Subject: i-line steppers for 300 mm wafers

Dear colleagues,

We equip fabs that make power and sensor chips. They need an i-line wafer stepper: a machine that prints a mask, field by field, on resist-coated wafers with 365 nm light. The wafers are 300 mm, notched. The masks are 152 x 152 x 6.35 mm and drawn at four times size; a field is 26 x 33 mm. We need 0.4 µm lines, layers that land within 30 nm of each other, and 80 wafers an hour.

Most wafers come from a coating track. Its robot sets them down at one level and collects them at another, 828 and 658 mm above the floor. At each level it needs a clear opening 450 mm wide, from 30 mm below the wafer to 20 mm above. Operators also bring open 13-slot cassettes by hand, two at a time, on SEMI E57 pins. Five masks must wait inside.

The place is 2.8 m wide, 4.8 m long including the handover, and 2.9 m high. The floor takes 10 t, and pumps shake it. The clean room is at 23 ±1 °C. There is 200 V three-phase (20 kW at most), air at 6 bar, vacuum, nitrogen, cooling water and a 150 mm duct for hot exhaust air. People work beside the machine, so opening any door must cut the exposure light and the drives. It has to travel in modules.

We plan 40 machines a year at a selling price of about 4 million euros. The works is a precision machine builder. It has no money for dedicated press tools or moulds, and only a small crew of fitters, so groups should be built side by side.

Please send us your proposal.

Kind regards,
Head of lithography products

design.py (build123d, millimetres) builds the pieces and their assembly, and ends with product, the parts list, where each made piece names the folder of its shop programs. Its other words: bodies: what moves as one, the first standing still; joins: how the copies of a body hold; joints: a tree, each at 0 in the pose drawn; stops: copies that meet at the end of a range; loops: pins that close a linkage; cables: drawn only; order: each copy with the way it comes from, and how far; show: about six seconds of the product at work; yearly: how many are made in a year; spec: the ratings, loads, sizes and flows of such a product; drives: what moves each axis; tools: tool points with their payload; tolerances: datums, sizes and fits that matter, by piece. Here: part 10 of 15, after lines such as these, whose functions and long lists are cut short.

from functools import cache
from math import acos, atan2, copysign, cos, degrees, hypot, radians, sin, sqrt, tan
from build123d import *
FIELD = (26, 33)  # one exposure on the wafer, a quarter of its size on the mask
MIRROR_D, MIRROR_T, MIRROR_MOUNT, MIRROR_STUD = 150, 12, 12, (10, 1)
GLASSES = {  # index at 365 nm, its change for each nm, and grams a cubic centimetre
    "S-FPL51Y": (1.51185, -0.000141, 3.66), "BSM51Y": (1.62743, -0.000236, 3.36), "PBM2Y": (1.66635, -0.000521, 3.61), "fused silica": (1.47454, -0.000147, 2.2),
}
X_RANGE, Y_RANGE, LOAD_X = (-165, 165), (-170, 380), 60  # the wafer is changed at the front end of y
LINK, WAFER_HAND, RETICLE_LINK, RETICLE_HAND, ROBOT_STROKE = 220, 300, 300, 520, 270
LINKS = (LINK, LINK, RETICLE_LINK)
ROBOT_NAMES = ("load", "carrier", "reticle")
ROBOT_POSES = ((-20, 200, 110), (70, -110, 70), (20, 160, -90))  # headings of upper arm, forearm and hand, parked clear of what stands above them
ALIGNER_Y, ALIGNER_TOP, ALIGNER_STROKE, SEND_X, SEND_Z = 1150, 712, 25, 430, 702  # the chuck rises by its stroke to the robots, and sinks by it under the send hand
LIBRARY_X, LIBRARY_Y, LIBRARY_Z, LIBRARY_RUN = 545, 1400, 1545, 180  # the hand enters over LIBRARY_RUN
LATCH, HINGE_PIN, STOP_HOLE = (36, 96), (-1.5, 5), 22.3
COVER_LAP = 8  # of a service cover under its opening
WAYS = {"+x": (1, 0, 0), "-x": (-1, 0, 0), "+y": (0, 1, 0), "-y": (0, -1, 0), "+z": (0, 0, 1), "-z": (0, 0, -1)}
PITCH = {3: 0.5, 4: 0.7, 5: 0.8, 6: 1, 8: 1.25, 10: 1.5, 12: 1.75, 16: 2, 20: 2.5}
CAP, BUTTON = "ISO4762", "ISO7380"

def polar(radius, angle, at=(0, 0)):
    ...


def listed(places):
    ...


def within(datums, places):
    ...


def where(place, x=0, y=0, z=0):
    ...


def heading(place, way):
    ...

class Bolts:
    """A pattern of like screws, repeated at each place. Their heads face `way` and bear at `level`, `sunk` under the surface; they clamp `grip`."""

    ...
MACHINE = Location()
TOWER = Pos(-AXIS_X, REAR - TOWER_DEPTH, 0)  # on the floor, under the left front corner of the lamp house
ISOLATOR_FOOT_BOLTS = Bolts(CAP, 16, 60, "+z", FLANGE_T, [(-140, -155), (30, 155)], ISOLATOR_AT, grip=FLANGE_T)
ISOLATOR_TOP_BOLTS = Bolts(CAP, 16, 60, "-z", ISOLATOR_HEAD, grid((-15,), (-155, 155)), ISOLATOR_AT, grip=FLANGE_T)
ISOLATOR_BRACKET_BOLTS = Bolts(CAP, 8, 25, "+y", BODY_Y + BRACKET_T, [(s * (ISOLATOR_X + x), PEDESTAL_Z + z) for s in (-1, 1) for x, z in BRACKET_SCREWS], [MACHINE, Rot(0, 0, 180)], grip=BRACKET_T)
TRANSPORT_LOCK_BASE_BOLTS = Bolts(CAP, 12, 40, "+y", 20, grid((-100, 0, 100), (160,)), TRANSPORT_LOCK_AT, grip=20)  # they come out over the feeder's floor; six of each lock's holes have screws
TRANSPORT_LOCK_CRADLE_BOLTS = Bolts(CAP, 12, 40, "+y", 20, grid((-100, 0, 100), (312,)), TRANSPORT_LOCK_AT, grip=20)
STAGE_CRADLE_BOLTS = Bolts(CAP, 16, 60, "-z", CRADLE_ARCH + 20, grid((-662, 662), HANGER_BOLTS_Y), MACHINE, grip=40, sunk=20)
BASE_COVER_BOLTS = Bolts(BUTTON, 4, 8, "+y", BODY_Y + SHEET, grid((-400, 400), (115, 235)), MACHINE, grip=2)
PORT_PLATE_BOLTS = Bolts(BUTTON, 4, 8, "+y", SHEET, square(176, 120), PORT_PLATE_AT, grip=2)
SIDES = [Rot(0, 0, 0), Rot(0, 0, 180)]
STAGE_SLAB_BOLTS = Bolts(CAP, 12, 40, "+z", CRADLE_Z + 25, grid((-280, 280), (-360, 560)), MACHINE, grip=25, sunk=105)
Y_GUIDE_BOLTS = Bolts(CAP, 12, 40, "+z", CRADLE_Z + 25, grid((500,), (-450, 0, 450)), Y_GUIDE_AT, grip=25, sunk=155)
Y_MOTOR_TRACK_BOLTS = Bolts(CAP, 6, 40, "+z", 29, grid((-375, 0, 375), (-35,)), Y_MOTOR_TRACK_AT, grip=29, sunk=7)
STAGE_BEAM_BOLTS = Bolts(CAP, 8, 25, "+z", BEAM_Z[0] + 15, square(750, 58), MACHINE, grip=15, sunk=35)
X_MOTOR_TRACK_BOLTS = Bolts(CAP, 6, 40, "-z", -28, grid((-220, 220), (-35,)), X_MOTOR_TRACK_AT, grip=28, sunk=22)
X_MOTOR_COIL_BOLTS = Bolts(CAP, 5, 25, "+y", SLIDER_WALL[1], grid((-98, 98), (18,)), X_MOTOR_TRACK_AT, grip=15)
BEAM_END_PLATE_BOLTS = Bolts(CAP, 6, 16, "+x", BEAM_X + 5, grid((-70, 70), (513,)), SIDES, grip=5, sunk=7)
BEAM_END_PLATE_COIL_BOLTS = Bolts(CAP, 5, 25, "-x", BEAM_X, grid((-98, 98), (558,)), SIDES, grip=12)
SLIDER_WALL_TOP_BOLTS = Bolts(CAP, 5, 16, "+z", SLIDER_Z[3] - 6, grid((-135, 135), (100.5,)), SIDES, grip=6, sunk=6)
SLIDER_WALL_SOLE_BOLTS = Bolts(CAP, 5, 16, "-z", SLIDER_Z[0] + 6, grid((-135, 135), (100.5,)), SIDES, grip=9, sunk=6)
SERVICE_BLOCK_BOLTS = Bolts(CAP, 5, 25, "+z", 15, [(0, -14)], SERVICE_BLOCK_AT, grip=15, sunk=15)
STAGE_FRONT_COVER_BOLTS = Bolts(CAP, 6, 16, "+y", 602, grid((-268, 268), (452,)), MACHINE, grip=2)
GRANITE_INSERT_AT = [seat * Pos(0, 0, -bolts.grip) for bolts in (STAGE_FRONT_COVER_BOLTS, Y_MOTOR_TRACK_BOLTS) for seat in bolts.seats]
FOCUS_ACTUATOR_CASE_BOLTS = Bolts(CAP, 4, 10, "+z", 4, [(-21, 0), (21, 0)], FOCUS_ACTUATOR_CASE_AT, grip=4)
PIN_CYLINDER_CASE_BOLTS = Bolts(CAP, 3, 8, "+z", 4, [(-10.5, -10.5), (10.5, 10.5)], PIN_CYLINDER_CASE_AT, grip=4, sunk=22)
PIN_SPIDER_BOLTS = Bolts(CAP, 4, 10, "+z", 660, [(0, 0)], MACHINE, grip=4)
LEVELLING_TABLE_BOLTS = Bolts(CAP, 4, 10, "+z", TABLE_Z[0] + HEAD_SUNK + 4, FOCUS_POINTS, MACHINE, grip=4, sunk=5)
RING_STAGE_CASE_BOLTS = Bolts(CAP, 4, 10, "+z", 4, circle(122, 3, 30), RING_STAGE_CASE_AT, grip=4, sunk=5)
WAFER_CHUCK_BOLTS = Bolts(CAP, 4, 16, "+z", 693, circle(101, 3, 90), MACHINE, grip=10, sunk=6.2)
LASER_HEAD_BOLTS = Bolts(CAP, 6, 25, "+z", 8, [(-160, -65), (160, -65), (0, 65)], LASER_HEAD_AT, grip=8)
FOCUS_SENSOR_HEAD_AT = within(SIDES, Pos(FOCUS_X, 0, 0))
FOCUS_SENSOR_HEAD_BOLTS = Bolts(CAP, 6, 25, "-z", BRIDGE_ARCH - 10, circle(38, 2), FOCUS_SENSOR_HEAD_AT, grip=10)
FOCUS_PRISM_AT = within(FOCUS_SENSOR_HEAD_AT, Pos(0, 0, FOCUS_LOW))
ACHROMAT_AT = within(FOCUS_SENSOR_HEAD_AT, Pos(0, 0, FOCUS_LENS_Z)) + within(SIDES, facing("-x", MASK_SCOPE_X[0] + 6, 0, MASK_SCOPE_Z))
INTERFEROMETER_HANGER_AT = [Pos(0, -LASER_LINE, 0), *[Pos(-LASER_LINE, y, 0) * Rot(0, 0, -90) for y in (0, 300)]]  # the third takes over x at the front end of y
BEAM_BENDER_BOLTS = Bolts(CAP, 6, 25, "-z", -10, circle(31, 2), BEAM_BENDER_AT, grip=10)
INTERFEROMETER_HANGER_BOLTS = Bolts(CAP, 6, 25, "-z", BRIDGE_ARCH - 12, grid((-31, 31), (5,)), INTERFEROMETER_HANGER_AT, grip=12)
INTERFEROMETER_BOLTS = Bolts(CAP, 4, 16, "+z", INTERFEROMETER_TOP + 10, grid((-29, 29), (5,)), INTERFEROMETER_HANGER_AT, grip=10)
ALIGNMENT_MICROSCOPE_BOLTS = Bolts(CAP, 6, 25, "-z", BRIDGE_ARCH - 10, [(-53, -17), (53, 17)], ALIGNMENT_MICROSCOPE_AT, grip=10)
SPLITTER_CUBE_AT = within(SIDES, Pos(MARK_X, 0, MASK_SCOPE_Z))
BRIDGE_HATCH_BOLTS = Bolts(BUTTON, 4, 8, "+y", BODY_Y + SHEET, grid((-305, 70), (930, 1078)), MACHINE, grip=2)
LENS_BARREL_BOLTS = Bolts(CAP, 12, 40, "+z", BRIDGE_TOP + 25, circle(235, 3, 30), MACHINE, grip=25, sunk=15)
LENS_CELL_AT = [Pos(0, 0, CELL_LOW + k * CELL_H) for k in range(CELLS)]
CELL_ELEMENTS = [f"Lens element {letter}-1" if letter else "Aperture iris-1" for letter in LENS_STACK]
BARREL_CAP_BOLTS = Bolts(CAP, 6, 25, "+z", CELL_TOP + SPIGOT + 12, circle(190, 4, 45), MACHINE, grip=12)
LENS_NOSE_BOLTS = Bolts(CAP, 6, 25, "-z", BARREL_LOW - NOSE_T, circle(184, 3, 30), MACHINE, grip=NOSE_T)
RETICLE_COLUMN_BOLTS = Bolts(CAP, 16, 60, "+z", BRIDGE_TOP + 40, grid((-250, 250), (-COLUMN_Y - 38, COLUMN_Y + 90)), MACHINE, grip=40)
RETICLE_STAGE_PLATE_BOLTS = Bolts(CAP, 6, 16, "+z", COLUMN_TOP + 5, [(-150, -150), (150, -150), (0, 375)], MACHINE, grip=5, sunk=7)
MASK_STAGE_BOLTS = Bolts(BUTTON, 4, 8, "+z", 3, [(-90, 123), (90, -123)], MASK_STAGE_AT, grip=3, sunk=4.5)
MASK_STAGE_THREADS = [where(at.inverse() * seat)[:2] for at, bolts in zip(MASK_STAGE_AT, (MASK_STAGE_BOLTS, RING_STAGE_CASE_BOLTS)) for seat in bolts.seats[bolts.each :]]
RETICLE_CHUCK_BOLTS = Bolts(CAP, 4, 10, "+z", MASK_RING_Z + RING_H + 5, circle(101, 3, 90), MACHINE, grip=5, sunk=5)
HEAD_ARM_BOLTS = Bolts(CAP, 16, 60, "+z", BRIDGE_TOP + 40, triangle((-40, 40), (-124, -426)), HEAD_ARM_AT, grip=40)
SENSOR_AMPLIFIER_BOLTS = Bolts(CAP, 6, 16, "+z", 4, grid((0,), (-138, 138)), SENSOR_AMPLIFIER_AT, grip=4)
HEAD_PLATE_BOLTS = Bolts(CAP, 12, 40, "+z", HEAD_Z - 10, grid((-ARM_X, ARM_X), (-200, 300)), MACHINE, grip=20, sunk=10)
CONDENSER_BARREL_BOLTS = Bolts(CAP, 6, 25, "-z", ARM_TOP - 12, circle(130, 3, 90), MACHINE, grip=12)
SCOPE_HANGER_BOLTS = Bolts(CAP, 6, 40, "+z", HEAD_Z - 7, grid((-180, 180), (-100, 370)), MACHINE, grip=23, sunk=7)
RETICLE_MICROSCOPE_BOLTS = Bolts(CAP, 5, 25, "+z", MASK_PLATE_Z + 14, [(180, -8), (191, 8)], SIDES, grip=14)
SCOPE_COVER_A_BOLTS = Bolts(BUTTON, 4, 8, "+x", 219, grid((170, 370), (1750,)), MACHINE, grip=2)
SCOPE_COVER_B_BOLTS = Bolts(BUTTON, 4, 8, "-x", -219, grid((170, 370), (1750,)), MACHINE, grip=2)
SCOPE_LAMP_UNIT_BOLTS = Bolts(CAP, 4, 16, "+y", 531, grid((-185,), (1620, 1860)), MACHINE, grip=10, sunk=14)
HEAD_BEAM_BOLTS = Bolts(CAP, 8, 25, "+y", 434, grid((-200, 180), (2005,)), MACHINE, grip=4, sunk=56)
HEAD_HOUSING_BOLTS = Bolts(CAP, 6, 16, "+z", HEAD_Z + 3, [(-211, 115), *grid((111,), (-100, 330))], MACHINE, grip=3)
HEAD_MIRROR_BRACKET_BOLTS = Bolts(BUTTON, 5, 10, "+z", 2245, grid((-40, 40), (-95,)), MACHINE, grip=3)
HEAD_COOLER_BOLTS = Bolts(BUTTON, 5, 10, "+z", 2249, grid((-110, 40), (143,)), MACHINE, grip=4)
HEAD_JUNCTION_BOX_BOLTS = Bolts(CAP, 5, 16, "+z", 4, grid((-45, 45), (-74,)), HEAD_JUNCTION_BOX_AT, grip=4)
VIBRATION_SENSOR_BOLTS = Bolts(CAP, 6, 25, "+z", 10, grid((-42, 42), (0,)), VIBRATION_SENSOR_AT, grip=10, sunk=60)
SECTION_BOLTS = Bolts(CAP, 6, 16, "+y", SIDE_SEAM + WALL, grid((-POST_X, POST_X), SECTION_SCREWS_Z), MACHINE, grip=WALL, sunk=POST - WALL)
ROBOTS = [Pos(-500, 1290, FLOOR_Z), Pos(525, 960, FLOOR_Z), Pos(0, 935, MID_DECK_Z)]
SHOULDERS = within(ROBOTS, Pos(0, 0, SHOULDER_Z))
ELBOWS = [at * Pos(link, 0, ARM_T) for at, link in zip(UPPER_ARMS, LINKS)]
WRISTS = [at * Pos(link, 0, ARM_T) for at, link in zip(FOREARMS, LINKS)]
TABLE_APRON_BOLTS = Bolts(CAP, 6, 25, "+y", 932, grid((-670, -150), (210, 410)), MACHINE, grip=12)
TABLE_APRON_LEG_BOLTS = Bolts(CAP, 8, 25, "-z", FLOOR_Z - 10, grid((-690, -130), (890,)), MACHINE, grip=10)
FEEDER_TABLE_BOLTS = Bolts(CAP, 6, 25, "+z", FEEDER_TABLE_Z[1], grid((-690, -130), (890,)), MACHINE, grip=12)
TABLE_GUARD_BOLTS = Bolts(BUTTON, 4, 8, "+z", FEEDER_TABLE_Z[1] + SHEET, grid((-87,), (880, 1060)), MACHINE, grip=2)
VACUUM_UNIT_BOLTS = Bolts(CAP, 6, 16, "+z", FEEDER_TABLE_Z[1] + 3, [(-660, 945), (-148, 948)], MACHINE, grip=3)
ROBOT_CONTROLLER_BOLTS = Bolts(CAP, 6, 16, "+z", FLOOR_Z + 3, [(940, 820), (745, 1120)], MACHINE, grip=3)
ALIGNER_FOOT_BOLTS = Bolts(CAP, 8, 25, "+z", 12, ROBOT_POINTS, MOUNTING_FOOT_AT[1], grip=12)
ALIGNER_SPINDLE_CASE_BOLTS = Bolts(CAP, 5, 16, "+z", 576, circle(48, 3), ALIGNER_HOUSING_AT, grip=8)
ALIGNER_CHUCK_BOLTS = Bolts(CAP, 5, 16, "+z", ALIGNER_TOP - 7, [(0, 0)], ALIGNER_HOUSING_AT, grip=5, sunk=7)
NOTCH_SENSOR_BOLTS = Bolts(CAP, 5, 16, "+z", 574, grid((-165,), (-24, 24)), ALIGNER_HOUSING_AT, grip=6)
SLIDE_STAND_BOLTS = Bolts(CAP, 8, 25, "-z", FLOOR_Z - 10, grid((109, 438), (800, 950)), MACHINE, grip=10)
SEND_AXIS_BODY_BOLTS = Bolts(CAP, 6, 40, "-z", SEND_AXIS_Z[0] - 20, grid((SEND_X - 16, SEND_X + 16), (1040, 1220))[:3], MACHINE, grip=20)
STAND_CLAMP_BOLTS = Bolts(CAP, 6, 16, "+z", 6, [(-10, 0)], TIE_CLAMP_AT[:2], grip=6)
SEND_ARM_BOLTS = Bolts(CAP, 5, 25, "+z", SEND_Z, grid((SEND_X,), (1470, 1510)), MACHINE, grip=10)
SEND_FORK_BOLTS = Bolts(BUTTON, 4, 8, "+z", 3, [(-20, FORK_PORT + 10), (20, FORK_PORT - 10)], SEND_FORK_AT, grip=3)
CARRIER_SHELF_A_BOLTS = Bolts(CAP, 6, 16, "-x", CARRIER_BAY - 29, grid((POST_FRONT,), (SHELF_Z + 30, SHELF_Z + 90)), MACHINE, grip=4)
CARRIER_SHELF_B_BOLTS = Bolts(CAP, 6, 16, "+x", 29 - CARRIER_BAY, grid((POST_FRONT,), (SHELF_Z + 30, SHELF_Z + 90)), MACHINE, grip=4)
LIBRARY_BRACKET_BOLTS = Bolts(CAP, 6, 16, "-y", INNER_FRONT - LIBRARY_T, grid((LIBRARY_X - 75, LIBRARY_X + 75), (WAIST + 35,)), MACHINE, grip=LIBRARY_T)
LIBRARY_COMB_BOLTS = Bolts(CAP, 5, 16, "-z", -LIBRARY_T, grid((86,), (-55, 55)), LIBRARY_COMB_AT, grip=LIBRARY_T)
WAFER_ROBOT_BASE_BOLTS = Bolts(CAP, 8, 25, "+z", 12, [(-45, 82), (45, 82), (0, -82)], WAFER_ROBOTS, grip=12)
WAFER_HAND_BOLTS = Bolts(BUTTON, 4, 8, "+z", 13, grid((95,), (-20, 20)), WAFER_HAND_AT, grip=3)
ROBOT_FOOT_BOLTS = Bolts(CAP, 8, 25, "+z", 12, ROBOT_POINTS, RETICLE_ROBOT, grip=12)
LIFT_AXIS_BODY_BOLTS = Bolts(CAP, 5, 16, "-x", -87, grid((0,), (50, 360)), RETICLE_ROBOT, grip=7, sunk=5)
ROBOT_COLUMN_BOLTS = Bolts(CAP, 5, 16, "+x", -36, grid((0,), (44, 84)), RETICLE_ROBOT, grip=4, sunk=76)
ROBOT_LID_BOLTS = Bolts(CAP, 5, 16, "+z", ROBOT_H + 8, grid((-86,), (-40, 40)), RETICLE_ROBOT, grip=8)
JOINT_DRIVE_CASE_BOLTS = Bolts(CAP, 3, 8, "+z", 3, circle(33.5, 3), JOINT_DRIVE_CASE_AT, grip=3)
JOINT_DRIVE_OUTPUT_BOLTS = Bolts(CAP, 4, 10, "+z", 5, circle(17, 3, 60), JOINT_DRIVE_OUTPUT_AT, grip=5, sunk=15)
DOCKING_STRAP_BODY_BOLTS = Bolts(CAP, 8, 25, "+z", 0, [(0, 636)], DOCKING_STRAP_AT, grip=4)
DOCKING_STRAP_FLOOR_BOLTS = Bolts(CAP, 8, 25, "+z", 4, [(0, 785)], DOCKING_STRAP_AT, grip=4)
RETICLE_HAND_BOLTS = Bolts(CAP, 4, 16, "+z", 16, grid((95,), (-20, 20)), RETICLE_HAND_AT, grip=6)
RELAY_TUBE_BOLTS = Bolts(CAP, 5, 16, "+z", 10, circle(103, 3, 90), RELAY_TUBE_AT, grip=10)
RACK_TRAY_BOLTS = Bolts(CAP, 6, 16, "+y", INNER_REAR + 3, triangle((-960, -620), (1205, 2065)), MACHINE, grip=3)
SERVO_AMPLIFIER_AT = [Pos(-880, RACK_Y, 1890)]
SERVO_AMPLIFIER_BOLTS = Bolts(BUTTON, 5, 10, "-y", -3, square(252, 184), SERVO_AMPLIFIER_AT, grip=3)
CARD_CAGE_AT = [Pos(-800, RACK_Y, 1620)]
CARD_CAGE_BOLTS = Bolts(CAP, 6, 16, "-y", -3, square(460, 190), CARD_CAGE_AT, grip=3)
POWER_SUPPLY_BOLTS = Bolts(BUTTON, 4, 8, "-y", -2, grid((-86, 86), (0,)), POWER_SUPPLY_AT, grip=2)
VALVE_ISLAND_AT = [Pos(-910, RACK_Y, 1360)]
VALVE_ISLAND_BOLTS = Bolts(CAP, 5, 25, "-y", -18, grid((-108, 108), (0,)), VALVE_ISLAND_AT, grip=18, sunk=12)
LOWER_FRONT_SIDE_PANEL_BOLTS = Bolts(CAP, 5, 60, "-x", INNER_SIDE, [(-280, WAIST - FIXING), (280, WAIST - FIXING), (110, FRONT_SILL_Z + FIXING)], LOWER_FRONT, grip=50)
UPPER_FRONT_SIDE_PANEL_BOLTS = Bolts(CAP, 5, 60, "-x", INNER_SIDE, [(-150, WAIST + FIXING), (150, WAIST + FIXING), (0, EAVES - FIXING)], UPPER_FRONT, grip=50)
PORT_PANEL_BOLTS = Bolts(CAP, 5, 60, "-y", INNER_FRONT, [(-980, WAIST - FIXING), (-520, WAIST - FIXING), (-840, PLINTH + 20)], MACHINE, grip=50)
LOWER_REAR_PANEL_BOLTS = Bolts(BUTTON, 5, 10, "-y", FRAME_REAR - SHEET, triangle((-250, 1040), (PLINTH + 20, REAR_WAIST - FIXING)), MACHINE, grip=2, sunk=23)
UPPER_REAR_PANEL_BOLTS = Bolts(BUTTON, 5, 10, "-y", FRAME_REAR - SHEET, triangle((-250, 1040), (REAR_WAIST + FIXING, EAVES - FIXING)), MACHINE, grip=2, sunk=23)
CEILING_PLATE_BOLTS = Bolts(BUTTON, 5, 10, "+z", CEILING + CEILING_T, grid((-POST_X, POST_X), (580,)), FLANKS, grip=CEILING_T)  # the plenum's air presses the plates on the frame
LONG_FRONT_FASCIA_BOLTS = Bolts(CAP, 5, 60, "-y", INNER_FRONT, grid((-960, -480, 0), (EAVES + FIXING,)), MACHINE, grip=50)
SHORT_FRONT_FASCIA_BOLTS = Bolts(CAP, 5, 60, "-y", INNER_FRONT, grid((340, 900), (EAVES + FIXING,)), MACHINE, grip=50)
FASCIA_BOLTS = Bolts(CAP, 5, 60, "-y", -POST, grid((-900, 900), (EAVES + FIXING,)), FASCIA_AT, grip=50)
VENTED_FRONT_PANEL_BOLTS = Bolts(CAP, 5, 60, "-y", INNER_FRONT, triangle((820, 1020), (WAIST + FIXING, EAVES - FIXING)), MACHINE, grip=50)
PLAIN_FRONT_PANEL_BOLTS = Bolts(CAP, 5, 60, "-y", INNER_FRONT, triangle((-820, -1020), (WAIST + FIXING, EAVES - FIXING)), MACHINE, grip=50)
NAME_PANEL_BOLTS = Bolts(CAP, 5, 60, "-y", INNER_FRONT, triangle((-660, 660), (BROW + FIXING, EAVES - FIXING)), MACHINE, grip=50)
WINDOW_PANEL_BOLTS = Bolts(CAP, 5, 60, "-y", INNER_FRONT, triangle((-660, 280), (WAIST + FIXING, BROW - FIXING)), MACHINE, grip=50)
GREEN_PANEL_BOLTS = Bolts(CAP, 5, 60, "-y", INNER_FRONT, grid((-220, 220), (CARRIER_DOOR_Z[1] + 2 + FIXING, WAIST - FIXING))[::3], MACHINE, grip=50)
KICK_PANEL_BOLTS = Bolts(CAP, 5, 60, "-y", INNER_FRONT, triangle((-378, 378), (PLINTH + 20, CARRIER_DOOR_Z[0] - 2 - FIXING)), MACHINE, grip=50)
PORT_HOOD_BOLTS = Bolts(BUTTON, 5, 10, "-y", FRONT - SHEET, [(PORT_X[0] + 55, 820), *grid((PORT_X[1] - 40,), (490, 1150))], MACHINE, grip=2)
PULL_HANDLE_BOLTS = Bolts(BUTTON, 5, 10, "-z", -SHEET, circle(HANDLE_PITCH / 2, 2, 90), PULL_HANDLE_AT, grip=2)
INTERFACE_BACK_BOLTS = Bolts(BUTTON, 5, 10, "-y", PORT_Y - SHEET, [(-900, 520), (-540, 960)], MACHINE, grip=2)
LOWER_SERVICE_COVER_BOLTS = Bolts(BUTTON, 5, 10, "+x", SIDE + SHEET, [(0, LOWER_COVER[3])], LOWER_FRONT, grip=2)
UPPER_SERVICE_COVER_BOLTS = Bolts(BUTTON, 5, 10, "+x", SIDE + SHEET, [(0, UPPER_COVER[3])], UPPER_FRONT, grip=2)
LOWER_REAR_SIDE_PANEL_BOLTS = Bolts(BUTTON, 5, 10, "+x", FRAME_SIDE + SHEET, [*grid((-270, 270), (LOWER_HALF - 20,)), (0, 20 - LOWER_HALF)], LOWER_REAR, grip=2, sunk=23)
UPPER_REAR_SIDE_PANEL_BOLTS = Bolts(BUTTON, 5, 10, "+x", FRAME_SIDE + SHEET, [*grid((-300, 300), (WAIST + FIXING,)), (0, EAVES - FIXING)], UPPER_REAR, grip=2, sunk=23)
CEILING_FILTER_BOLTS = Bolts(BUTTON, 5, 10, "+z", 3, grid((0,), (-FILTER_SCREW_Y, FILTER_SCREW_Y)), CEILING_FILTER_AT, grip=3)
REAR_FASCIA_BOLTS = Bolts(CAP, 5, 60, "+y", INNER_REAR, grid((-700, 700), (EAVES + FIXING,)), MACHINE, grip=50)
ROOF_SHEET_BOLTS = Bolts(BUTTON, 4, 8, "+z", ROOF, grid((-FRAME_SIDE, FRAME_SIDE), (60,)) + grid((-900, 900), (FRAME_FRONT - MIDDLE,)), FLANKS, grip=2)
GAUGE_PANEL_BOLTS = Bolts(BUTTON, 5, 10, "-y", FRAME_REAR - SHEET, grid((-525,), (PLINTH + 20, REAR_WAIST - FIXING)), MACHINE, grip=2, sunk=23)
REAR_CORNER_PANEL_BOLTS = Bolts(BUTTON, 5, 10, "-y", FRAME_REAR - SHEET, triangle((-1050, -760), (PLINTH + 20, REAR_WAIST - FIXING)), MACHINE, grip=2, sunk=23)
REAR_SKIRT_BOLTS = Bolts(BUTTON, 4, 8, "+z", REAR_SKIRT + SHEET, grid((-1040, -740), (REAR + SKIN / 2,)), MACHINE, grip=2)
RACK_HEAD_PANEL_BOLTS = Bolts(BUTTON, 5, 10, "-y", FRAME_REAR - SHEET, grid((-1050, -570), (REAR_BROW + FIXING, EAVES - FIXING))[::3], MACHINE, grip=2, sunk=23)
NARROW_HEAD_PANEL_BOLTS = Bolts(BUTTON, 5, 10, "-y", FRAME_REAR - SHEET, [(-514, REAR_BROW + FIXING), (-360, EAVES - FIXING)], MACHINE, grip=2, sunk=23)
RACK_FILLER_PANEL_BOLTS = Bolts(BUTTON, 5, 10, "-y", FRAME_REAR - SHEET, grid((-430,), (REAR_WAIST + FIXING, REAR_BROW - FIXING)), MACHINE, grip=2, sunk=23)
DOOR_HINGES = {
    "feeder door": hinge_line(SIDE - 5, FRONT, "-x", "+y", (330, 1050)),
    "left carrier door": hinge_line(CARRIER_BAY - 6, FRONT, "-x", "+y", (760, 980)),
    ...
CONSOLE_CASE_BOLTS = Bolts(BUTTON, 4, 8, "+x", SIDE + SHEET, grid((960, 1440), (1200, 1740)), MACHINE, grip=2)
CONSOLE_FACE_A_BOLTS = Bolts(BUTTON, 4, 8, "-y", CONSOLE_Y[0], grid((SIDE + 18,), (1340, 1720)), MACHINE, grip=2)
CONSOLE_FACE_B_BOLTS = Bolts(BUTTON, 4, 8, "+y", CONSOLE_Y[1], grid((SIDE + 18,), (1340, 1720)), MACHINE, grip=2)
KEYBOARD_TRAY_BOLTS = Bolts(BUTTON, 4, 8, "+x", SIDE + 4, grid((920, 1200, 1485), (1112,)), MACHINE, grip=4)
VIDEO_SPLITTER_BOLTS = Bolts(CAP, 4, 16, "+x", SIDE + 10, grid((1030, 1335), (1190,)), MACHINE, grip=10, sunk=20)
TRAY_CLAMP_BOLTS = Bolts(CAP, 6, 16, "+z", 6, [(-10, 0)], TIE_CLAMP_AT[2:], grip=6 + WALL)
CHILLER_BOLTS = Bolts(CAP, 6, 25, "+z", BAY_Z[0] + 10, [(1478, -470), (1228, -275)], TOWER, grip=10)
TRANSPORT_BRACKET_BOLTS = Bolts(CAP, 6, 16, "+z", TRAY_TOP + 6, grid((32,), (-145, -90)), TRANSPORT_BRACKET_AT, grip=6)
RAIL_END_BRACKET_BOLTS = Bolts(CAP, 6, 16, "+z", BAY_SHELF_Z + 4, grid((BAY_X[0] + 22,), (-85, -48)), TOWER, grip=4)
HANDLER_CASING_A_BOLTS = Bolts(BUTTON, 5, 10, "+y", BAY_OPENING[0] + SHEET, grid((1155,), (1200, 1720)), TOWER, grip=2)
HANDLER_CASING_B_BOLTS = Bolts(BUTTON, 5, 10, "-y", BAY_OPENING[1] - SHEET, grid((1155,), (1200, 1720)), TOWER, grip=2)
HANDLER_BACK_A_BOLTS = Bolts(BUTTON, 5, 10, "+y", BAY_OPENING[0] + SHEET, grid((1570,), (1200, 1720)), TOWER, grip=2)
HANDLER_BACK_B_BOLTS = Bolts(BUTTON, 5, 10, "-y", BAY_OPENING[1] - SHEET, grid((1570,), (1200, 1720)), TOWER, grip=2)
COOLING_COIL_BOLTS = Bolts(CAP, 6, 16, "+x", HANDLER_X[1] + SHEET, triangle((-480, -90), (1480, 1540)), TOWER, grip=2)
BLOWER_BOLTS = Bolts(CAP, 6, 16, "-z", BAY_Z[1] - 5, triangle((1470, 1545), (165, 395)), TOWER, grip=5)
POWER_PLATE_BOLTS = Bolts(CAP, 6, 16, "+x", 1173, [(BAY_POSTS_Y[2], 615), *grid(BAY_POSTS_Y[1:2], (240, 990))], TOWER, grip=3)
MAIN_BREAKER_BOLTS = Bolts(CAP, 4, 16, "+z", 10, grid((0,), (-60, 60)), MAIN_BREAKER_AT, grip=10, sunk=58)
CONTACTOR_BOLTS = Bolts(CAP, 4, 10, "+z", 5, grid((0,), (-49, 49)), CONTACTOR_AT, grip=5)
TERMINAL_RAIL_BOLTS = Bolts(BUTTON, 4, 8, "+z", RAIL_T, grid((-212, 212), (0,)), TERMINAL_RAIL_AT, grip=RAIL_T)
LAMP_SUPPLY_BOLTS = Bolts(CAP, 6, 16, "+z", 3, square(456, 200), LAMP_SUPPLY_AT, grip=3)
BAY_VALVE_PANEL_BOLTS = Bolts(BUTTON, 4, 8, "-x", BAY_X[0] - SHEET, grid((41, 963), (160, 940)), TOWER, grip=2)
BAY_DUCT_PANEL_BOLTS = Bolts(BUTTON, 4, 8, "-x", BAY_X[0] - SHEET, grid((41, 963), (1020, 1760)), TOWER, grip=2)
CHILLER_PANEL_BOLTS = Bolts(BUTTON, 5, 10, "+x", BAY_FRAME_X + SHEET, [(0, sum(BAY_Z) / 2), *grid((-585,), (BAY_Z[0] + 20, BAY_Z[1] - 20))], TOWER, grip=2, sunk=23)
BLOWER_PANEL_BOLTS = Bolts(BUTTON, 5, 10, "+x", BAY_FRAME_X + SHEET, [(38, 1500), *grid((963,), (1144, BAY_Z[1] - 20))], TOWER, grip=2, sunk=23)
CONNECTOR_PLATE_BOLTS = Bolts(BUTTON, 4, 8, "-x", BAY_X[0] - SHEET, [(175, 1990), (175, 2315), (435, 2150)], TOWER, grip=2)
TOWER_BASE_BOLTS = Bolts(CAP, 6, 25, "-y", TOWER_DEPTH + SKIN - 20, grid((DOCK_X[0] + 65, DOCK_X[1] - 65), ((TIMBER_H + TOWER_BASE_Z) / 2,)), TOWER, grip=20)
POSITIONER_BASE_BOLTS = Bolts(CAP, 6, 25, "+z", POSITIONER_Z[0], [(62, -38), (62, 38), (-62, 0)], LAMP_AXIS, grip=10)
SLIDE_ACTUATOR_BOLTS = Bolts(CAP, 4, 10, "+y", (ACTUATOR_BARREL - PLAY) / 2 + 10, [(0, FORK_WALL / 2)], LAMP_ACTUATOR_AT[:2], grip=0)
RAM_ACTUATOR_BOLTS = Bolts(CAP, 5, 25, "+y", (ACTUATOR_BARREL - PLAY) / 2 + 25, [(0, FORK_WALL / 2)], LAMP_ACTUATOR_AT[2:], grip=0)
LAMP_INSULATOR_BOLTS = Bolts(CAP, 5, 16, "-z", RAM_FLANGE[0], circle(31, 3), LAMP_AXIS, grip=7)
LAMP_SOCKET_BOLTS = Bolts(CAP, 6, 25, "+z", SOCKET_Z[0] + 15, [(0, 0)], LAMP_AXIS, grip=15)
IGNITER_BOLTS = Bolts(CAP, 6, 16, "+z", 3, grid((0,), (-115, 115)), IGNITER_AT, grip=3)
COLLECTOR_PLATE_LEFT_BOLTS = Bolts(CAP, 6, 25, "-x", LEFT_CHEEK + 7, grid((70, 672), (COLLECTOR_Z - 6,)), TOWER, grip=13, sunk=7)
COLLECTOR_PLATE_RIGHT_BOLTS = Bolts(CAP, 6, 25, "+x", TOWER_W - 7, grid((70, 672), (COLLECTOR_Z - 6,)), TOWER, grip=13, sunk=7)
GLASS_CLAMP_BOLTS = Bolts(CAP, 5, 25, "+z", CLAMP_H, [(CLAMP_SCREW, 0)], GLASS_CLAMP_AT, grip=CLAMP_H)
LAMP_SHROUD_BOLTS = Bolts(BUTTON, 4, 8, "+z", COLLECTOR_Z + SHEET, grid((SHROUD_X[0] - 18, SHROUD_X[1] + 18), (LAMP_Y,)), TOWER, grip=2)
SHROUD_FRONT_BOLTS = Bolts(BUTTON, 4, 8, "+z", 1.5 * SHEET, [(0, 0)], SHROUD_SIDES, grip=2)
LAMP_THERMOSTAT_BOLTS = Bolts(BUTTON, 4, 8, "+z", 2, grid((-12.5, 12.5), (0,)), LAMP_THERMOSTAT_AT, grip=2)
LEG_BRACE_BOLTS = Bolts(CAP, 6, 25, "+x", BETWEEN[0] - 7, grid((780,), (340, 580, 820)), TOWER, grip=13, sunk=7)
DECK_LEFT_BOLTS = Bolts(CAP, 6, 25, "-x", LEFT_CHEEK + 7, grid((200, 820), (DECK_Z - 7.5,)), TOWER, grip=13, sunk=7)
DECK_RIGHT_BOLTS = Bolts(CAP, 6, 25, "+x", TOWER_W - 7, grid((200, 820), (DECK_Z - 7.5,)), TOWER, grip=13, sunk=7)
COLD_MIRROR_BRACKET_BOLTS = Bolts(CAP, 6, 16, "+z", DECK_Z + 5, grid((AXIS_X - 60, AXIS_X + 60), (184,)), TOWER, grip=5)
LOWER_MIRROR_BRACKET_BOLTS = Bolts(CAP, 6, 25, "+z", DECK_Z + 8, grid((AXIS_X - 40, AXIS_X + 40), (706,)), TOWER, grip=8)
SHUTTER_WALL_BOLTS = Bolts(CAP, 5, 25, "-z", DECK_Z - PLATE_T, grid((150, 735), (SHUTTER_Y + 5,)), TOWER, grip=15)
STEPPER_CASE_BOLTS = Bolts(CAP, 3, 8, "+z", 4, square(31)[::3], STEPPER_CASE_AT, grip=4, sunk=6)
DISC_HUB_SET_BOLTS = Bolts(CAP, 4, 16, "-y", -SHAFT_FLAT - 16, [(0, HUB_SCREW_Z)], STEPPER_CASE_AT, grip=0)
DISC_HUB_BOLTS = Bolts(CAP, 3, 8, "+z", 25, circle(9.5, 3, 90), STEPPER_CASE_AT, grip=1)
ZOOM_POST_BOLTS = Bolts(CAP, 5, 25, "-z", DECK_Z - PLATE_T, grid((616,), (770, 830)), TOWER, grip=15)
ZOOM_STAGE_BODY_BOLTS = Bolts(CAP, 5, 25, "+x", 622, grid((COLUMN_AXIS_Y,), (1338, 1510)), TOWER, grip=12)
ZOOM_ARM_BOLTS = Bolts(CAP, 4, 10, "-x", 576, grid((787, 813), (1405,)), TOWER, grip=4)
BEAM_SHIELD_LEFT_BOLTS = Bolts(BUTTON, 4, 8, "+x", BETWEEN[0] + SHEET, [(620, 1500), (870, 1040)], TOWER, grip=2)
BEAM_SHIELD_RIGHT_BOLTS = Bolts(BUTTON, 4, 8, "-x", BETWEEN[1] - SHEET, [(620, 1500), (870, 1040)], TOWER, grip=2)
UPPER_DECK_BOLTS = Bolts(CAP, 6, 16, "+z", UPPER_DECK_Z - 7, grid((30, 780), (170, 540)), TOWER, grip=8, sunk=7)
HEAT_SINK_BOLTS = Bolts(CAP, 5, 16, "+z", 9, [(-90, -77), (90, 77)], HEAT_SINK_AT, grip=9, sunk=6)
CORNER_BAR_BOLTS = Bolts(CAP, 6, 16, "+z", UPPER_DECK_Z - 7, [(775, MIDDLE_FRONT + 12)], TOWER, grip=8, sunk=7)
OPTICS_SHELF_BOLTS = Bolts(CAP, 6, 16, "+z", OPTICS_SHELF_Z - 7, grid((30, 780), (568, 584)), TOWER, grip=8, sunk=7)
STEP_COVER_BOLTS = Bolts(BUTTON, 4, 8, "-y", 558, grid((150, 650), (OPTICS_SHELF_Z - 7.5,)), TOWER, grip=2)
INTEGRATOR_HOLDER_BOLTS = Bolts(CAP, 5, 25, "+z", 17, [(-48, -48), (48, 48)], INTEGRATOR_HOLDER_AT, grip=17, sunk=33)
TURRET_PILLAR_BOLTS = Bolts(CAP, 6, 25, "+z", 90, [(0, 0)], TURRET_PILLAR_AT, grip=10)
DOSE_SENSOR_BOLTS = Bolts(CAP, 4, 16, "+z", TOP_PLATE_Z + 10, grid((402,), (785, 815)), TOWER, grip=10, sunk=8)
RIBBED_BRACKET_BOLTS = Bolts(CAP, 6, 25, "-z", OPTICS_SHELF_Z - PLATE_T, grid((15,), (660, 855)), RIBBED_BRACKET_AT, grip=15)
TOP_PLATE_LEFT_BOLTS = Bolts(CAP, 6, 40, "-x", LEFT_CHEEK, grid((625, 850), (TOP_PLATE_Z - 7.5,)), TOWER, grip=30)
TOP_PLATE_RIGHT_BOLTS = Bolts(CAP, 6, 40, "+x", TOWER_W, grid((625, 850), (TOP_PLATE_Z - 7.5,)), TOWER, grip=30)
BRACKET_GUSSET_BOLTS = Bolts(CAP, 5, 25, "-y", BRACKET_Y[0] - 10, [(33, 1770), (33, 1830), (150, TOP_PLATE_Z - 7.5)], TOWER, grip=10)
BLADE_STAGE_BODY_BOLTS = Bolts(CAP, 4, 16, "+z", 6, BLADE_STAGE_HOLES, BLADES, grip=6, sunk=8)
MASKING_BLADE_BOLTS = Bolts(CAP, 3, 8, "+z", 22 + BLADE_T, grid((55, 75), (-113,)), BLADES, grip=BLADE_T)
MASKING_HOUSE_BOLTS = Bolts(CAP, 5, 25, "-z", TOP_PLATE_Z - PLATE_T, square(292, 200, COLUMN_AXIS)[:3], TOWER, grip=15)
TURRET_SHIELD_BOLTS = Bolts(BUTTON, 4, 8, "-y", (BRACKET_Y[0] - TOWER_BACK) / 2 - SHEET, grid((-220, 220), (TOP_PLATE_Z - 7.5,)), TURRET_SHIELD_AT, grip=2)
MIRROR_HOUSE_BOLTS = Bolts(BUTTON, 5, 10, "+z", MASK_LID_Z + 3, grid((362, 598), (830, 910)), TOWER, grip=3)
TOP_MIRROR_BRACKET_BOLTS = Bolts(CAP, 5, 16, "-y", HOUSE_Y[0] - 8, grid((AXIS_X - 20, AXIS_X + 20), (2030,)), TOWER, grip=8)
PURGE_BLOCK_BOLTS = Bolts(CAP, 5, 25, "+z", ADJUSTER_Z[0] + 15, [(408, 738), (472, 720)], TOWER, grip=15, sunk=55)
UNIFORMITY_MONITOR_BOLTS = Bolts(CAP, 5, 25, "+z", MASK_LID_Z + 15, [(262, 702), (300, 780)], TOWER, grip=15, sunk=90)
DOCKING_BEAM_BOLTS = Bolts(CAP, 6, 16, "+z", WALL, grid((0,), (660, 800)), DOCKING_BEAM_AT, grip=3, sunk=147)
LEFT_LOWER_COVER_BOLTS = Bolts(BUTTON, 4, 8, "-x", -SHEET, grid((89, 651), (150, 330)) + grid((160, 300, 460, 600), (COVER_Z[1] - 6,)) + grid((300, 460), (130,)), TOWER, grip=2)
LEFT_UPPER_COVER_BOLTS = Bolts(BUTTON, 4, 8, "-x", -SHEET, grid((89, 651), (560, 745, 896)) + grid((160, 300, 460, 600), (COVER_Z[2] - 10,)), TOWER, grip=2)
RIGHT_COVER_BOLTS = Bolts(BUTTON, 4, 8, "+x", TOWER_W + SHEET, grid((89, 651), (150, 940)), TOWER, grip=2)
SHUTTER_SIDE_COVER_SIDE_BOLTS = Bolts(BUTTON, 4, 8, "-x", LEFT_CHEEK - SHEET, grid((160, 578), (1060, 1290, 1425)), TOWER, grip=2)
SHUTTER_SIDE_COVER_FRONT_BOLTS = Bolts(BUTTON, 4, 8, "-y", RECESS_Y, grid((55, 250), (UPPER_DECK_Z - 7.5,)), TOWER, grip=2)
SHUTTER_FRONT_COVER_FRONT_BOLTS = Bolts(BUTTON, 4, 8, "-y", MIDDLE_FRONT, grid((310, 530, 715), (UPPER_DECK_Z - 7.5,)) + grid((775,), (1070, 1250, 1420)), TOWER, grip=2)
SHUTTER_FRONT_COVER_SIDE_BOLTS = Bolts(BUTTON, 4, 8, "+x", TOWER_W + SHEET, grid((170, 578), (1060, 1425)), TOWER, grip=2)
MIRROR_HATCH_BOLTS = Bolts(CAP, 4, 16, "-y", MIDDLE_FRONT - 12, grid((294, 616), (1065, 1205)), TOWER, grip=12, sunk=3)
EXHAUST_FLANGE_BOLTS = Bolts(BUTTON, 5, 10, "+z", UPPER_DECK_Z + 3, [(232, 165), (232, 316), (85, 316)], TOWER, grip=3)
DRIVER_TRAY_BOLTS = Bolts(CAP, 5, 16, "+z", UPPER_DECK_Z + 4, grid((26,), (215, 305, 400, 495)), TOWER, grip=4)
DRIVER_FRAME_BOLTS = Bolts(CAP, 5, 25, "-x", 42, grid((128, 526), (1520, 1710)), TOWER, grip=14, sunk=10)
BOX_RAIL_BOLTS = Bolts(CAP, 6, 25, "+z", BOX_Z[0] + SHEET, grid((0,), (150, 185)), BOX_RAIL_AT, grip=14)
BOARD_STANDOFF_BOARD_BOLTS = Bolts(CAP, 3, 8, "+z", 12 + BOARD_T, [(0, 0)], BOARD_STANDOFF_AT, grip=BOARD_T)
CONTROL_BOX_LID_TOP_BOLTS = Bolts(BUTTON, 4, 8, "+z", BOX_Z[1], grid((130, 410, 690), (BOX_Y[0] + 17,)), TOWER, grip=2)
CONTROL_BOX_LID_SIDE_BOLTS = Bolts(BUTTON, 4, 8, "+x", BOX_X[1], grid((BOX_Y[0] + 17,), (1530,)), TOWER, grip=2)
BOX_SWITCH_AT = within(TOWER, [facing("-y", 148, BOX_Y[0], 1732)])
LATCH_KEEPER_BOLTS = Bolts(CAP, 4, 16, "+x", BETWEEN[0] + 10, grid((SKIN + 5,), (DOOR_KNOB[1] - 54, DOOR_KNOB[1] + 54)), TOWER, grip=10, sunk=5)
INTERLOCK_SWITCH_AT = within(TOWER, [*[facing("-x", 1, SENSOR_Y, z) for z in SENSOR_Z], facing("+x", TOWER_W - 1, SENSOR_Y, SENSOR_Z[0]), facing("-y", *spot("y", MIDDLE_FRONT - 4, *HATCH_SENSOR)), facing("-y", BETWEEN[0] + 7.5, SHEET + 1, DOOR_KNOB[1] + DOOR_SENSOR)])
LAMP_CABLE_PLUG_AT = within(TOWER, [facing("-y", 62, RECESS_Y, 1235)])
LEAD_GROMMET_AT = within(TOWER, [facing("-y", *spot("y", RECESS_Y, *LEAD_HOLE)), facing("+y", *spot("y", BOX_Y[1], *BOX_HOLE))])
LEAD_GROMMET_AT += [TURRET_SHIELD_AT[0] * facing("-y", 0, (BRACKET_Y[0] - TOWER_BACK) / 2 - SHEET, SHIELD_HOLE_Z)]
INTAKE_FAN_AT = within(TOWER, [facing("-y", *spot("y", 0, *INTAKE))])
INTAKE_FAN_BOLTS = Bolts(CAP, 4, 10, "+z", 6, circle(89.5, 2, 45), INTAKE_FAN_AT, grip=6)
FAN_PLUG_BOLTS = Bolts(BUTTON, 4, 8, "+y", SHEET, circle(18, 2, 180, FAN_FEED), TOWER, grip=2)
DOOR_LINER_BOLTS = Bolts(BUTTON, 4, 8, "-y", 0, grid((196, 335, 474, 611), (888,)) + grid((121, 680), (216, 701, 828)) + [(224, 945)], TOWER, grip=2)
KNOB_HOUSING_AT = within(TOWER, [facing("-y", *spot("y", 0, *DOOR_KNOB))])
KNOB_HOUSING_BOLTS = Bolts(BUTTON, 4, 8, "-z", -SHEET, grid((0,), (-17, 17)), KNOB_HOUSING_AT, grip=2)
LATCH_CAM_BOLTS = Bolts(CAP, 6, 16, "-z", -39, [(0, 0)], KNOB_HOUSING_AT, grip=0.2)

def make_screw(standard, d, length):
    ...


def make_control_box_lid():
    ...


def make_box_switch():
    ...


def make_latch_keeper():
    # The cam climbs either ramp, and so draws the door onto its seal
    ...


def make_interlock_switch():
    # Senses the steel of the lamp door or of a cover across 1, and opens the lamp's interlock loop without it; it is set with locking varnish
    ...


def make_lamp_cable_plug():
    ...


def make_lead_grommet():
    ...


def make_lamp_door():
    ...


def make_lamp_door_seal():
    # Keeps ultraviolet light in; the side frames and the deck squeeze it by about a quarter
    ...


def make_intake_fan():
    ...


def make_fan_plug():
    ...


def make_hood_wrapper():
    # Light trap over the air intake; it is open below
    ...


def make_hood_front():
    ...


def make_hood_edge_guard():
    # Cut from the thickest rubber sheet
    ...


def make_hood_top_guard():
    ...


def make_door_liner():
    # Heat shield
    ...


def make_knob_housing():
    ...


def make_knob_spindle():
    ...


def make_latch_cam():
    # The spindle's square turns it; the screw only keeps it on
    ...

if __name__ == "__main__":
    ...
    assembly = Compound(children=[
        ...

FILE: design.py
        TOWER * make_control_box_lid(),  # Control box lid-1
        *[at * make_box_switch() for at in BOX_SWITCH_AT],  # Box switch
        TOWER * make_latch_keeper(),  # Latch keeper-1
        *[at * make_interlock_switch() for at in INTERLOCK_SWITCH_AT],  # Interlock switch
        *[at * make_lamp_cable_plug() for at in LAMP_CABLE_PLUG_AT],  # Lamp cable plug
        *[at * make_lead_grommet() for at in LEAD_GROMMET_AT],  # Lead grommet
        TOWER * make_lamp_door(),  # Lamp door-1
        TOWER * make_lamp_door_seal(),  # Lamp door seal-1
        *[at * make_intake_fan() for at in INTAKE_FAN_AT],  # Intake fan
        TOWER * make_fan_plug(),  # Fan plug-1
        TOWER * make_hood_wrapper(),  # Hood wrapper-1
        TOWER * make_hood_front(),  # Hood front-1
        TOWER * make_hood_edge_guard(),  # Hood edge guard-1
        TOWER * make_hood_top_guard(),  # Hood top guard-1
        TOWER * make_door_liner(),  # Door liner-1
        *[at * make_knob_housing() for at in KNOB_HOUSING_AT],  # Knob housing
        *[at * make_knob_spindle() for at in KNOB_HOUSING_AT],  # Knob spindle
        *[at * make_latch_cam() for at in KNOB_HOUSING_AT],  # Latch cam

        *[at * make_screw(BUTTON, 4, 8) for at in Bolts.used[BUTTON, 4, 8]],  # Button screw M4x8
        *[at * make_screw(BUTTON, 5, 10) for at in Bolts.used[BUTTON, 5, 10]],  # Button screw M5x10
        *[at * make_screw(CAP, 3, 8) for at in Bolts.used[CAP, 3, 8]],  # Cap screw M3x8
        *[at * make_screw(CAP, 4, 10) for at in Bolts.used[CAP, 4, 10]],  # Cap screw M4x10
        *[at * make_screw(CAP, 4, 16) for at in Bolts.used[CAP, 4, 16]],  # Cap screw M4x16
        *[at * make_screw(CAP, 5, 16) for at in Bolts.used[CAP, 5, 16]],  # Cap screw M5x16
        *[at * make_screw(CAP, 5, 25) for at in Bolts.used[CAP, 5, 25]],  # Cap screw M5x25
        *[at * make_screw(CAP, 5, 60) for at in Bolts.used[CAP, 5, 60]],  # Cap screw M5x60
        *[at * make_screw(CAP, 6, 16) for at in Bolts.used[CAP, 6, 16]],  # Cap screw M6x16
        *[at * make_screw(CAP, 6, 25) for at in Bolts.used[CAP, 6, 25]],  # Cap screw M6x25
        *[at * make_screw(CAP, 6, 40) for at in Bolts.used[CAP, 6, 40]],  # Cap screw M6x40
        *[at * make_screw(CAP, 8, 25) for at in Bolts.used[CAP, 8, 25]],  # Cap screw M8x25
        *[at * make_screw(CAP, 12, 40) for at in Bolts.used[CAP, 12, 40]],  # Cap screw M12x40
        *[at * make_screw(CAP, 16, 60) for at in Bolts.used[CAP, 16, 60]],  # Cap screw M16x60
    ])


# ---------------------------------------------------------------- The product
def made(folder, look, **more):
    return {"folder": folder, "material": look[0], "finish": look[1], **more}


def bought(name, material, finish, grams, **more):
    return {"bought": name, "material": material, "finish": finish, "grams": grams, **more}


def ground_lens(name, shape, glass="fused silica"):
    """A lens that is ground and figured to the design's faces."""
    return bought(f"{name}, {glass}, coated for 365 nm", "glass", "clear", round(GLASSES[glass][2] * shape.volume / 1000))


def mounted_mirror(shape, size, grams):
    back = -MIRROR_T - MIRROR_MOUNT
    name = f"{shape} dielectric mirror {size[0]} x {size[1]} x {MIRROR_T} for 365 nm at 45 degrees, on a locking two-axis tilt mount with stud M10 x 1"
    return bought(name, "glass", "chrome", grams, threads=thread(True, *MIRROR_STUD, (0, 0, back), (0, 0, back - 4)))


def screw(size):
    """Screws are bright plated, so that they neither rust nor shed in the clean room."""
    return {"bought": size, "finish": "nickel"}


def thread(male, d, pitch, start, end):
    return [{"male": male, "d": d, "pitch": pitch, "from": list(start), "to": list(end)}]


def tapped(places, *patterns):
    """The threads that these screws find in the first copy of a bought piece, in its own coordinates."""
    places, threads = listed(places), []
    for bolts in patterns:
        seats = bolts.seats[: bolts.each]
        if len(bolts.seats) != bolts.each * len(places):
            seats = [seat for seat in bolts.seats if min(places, key=lambda place: (place.position - seat.position).length) is places[0]]
        for own in within(places[0].inverse(), seats):
            threads += thread(False, bolts.d, PITCH[bolts.d], where(own, z=-bolts.grip), where(own, z=-bolts.length - PITCH[bolts.d]))
    return threads


def each(piece, count):
    return [f"{piece}-{k + 1}" for k in range(count)]


def joined(how, first, second, pairs=((1, 1),)):
    return [[f"{first}-{a}", f"{second}-{b}", how] for a, b in pairs]


def put(pieces, places, way, travel, copies=None):
    """A step for each copy; it comes from that way of its own. The parts of one unit, joined by +, go in together."""
    numbered = [(k + 1, place) for k, place in enumerate(listed(places)) if copies is None or k + 1 in copies]
    return [{"put": [f"{piece}-{k}" for piece in pieces.split(" + ")], "from": heading(place, way), "travel": travel} for k, place in numbered]


def hung(piece, places):
    """A step for each service cover: it goes into its opening, and drops until its hooks stand behind the sill."""
    return [{"put": [f"{piece}-{k + 1}"], "path": [[0, 0, COVER_LAP - 1], [60 * c for c in heading(place, "+x")]]} for k, place in enumerate(places)]


def aside(name, way, travel, steps, first=None):
    """A group that is built aside and then brought in; `first` is a move by which it leaves its place before it goes that way."""
    move = {"path": [list(first), [c * travel for c in WAYS[way]]]} if first else {"from": list(WAYS[way]), "travel": travel}
    return [{"group": name, "steps": steps}, {"put": ["@" + name], **move}]


def focus_head(k, module):
    steps = put("Focus sensor head", FOCUS_SENSOR_HEAD_AT, "+z", 20, [k]) + put("Achromat", ACHROMAT_AT, "+z", 110, [k])
    return aside(f"focus head {k}", "-z", 150, steps + put(module, MACHINE, "+z", 70) + put("Focus prism", FOCUS_PRISM_AT, "-z", 20, [k]))


def hung_interferometer(k):
    steps = put("Interferometer hanger", INTERFEROMETER_HANGER_AT, "+z", 20, [k]) + put("Interferometer", INTERFEROMETER_HANGER_AT, "-z", 20, [k])
    outward = [50 * c for c in heading(INTERFEROMETER_HANGER_AT[k - 1], "-y")]
    return aside(f"interferometer {k}", "-z", 150, steps + INTERFEROMETER_BOLTS.steps([k])) + INTERFEROMETER_HANGER_BOLTS.steps([k], then=outward)


def mounted_element(k):
    steps = put("Lens cell", LENS_CELL_AT, "+z", 20, [k]) + [{"put": [CELL_ELEMENTS[k - 1]], "from": [0, 0, 1], "travel": 120}]
    return aside(f"cell {k}", "+z", 700, steps)


def mask_microscope(k):
    steps = put("Reticle microscope", SIDES, "+z", 20, [k]) + put("Achromat", ACHROMAT_AT, "+z", 20, [k + 2])
    return aside(f"mask microscope {k}", "+z", 150, steps + put("Splitter cube", SPLITTER_CUBE_AT, "-x", 20, [k]))


def joint(name, kind, on, moves, place, way, span=None, **more):
    return {"name": name, "type": kind, "on": on, "moves": moves, "at": where(place), "axis": heading(place, way), **({"range": list(span)} if span else {}), **more}


def drive(name, fixed, moving, rated, peak, speed, brake=False):
    return {"joint": name, "by": [fixed, moving], "rated": rated, "peak": peak, "speed": speed, "brake": brake}


def robot_joints(k, name):
    return [
        joint(f"{name} lift", "slide", "frame", f"{name} column", ROBOTS[k] * Pos(-60, 0, 64), "+z", (0, ROBOT_STROKE)),
        joint(f"{name} shoulder", "hinge", f"{name} column", f"{name} upper arm", SHOULDERS[k], "+z", (-170, 170)),
        joint(f"{name} elbow", "hinge", f"{name} upper arm", f"{name} forearm", ELBOWS[k], "+z", (-200, 200)),
        joint(f"{name} wrist", "hinge", f"{name} forearm", f"{name} hand", WRISTS[k], "+z", (-200, 200)),
    ]


def wafer_robot(k):
    """The parts of a wafer robot, from its base to its wrist."""
    return [f"Wafer robot {part}-{copy}" for part, copy in (("base", k), ("column", k), ("link", k), ("link", k + 2), ("wrist", k))]


def robot_drives(k, name):
    links = wafer_robot(k + 1)
    pairs = list(zip(links, links[1:]))
    if name == "reticle":
        pairs = [("Lift axis body-1", "Lift axis carriage-1"), *zip(each("Joint drive case", 3), each("Joint drive output", 3))]
    turning = [drive(f"{name} {axis}", *pair, 5, 11, 240) for axis, pair in zip(("shoulder", "elbow", "wrist"), pairs[1:])]
    return [drive(f"{name} lift", *pairs[0], 340, 1000, 250, True), *turning]


DOOR_ENDS = {  # what meets when it is shut, how far it opens, and what meets then
    "feeder door": (["Feeder door-1", "Cross sill-2"], 222, ["Feeder door-1", "Keyboard tray-1"]),
    "left carrier door": (["Carrier door-1", "Carrier rail-1"], 181.3, ["Carrier door-1", "Feeder door-1"]),
    "right carrier door": (["Carrier door-2", "Carrier rail-1"], 74.2, ["Carrier door-2", "Interface back-1"]),
    "reticle door": (["Reticle door-1", "Cross rail-1"], 181.2, ["Flush latch-10", "Vented front panel-1"]),
    "left side door": (["Side door-1", "Side sill-1"], 146.5, ["Side door-1", "Keyboard tray-1"]),
    "right side door": (["Side door-2", "Side sill-2"], 180.5, ["Flush latch-12", "Lower service cover-2"]),
    "outer rack door": (["Outer rack door-1", "Cross rail-3"], 203, ["Outer rack door-1", "Upper rear side panel-2"]),
    "inner rack door": (["Inner rack door-1", "Cross rail-3"], 121.8, ["Inner rack door-1", TOP_PLATE_LEFT_BOLTS.names[1]]),
    "power door": (["Power door-1", "Bay post-5"], 178.5, ["Breaker handle-1", "Lower rear side panel-1"]),
    "lamp door": (["Lamp door-1", "Left side frame-1"], 90.7, ["Hood edge guard-1", "Bay post-1"]),
}
SERVICE_DOORS = {"lamp door": 80, "left side door": 100, "right side door": 100, "feeder door": 110, "left carrier door": 90, "right carrier door": 70}


def door_joint(door, **more):
    return joint(door, "hinge", "frame", door, DOOR_HINGES[door][0] * Pos(*HINGE_PIN, 0), "+z", (0, DOOR_ENDS[door][1]), holds_by="hand", **more)


def arm_pose(name, *headings):
    """The joint values that turn a robot's upper arm, forearm and hand to these headings."""
    upper, fore, hand = (new - old for new, old in zip(headings, ROBOT_POSES[ROBOT_NAMES.index(name)]))
    return {f"{name} shoulder": upper, f"{name} elbow": fore - upper, f"{name} wrist": hand - fore}


def arm_triangle(k, reach, x, y, hand):
    """The heading from a robot's shoulder to its wrist, and how far its links stand off that line, when its hand holds the work at x, y."""
    dx, dy = (wrist - shoulder for wrist, shoulder in zip(polar(-reach, hand, (x, y)), where(ROBOTS[k])))
    return degrees(atan2(dy, dx)), degrees(acos(hypot(dx, dy) / (2 * LINKS[k])))


def mask_at(x, y, hand, elbow=1):
    """The joint values that bring the reticle hand's mask to x, y at that heading; `elbow` is the side to which the arm folds."""
    toward, spread = arm_triangle(2, RETICLE_HAND, x, y, hand)
    return arm_pose("reticle", toward - elbow * spread, toward + elbow * spread + 360 * (elbow < 0), hand)


def over_aligner(back=0):
    """The joint values that bring the carrier robot's wafer over the aligner's chuck, or its hand so far straight back."""
    toward, spread = arm_triangle(1, WAFER_HAND, LOAD_X + back, ALIGNER_Y, 180)
    return arm_pose("carrier", toward - spread, toward + spread - 360, 180)


def expose(fields):
    """Steps to each field, focuses and levels it, and opens and shuts the shutter; meanwhile the reticle hand enters the library."""
    steps = []
    for k, (column, row) in enumerate(fields):
        hand = mask_at(LIBRARY_X, LIBRARY_Y - LIBRARY_RUN * (1 - (k + 1) / len(fields)), -270)
        level = {f"focus {n}": 0.1 * ((k + n) % 3) for n in (1, 2, 3)}
        steps.append({"move": {"stage x": column * FIELD[0], "stage y": row * FIELD[1], **level, **hand}, "seconds": 0.2})
        steps.append({"move": {"shutter": 120 * (k + 1)}, "seconds": 0.1})
    return steps


def cable(d, finish, points, datum=MACHINE):
    """A line through points (x, y, z); a fourth entry names the body that carries a point, if that isn't the frame."""
    spots = [Vector(where(datum, *point[:3])) for point in points]
    runs = [(b - a).normalized() for a, b in zip(spots, spots[1:])]
    ways = [(into + out).normalized() for into, out in zip(runs[:1] + runs, runs + runs[-1:])]
    return {"d": d, "finish": finish, "through": [[(*point, "frame")[3], list(at), [round(c, 3) for c in way]] for point, at, way in zip(points, spots, ways)]}


def laid(d, finish, corners, body="frame", datum=MACHINE):
    """A line in straight runs, bent at ten diameters (thick fixed cables at 60) where they are long enough; a corner's fourth entry names another body."""
    spots = [Vector(where(datum, *corner[:3])) for corner in corners]
    runs = [b - a for a, b in zip(spots, spots[1:])]
    ways = [run.normalized() for run in runs]
    wanted = [0, *[min(10 * d, 60) * tan(radians(into.get_angle(out)) / 2) for into, out in zip(ways, ways[1:])], 0]
    shares = [1, *[min(1, run.length / (a + b + 1)) for run, a, b in zip(runs, wanted, wanted[1:])], 1]
    through = []
    for k, (at, into, out) in enumerate(zip(spots, ways[:1] + ways, ways + ways[-1:])):
        bend = wanted[k] * min(shares[k : k + 2])
        for point, way in [(at - into * bend, into), (at + out * bend, out)] if bend > 1 else [(at, out)]:
            through.append([(*corners[k], body)[3], [round(c, 2) for c in point], [round(c, 3) for c in way]])
    return {"d": d, "finish": finish, "through": through}


def both_cores(corners, body):
    """The two cores of a thin lead, side by side."""
    ends = {0: corners[1], len(corners) - 1: corners[-2]}
    beside = [Vector(0.8, 0.8, 0.8)] * len(corners)
    for k, near in ends.items():
        run = (Vector(near[:3]) - Vector(corners[k][:3])).normalized()
        beside[k] -= run * beside[k].dot(run)
    return [laid(2, finish, [(*(Vector(corner[:3]) + by * side), *corner[3:]) for corner, by in zip(corners, beside)], body) for side, finish in TWO_CORES]


def from_amplifier(channel, socket):
    x, y, z = where(SERVO_AMPLIFIER_AT[0], 84 * channel - 126, -195, 55 * socket - 55)
    return [(x, y, z), (x, y - 55 - 13 * socket, z), (x, y - 55 - 13 * socket, 1450)]


def from_card(slot, height=0):
    x, y, z = where(CARD_CAGE_AT[0], 40 * slot - 180, -206, height)
    return [(x, y, z), (x, y - 32, z), (x, y - 32, 1450)]


def from_valve(valve, port):
    x, y, z = where(VALVE_ISLAND_AT[0], 24 * valve - 84, -80, 16 * port - 16)
    return [(x, y, z), (x, y - 85 - 8 * port, z)]
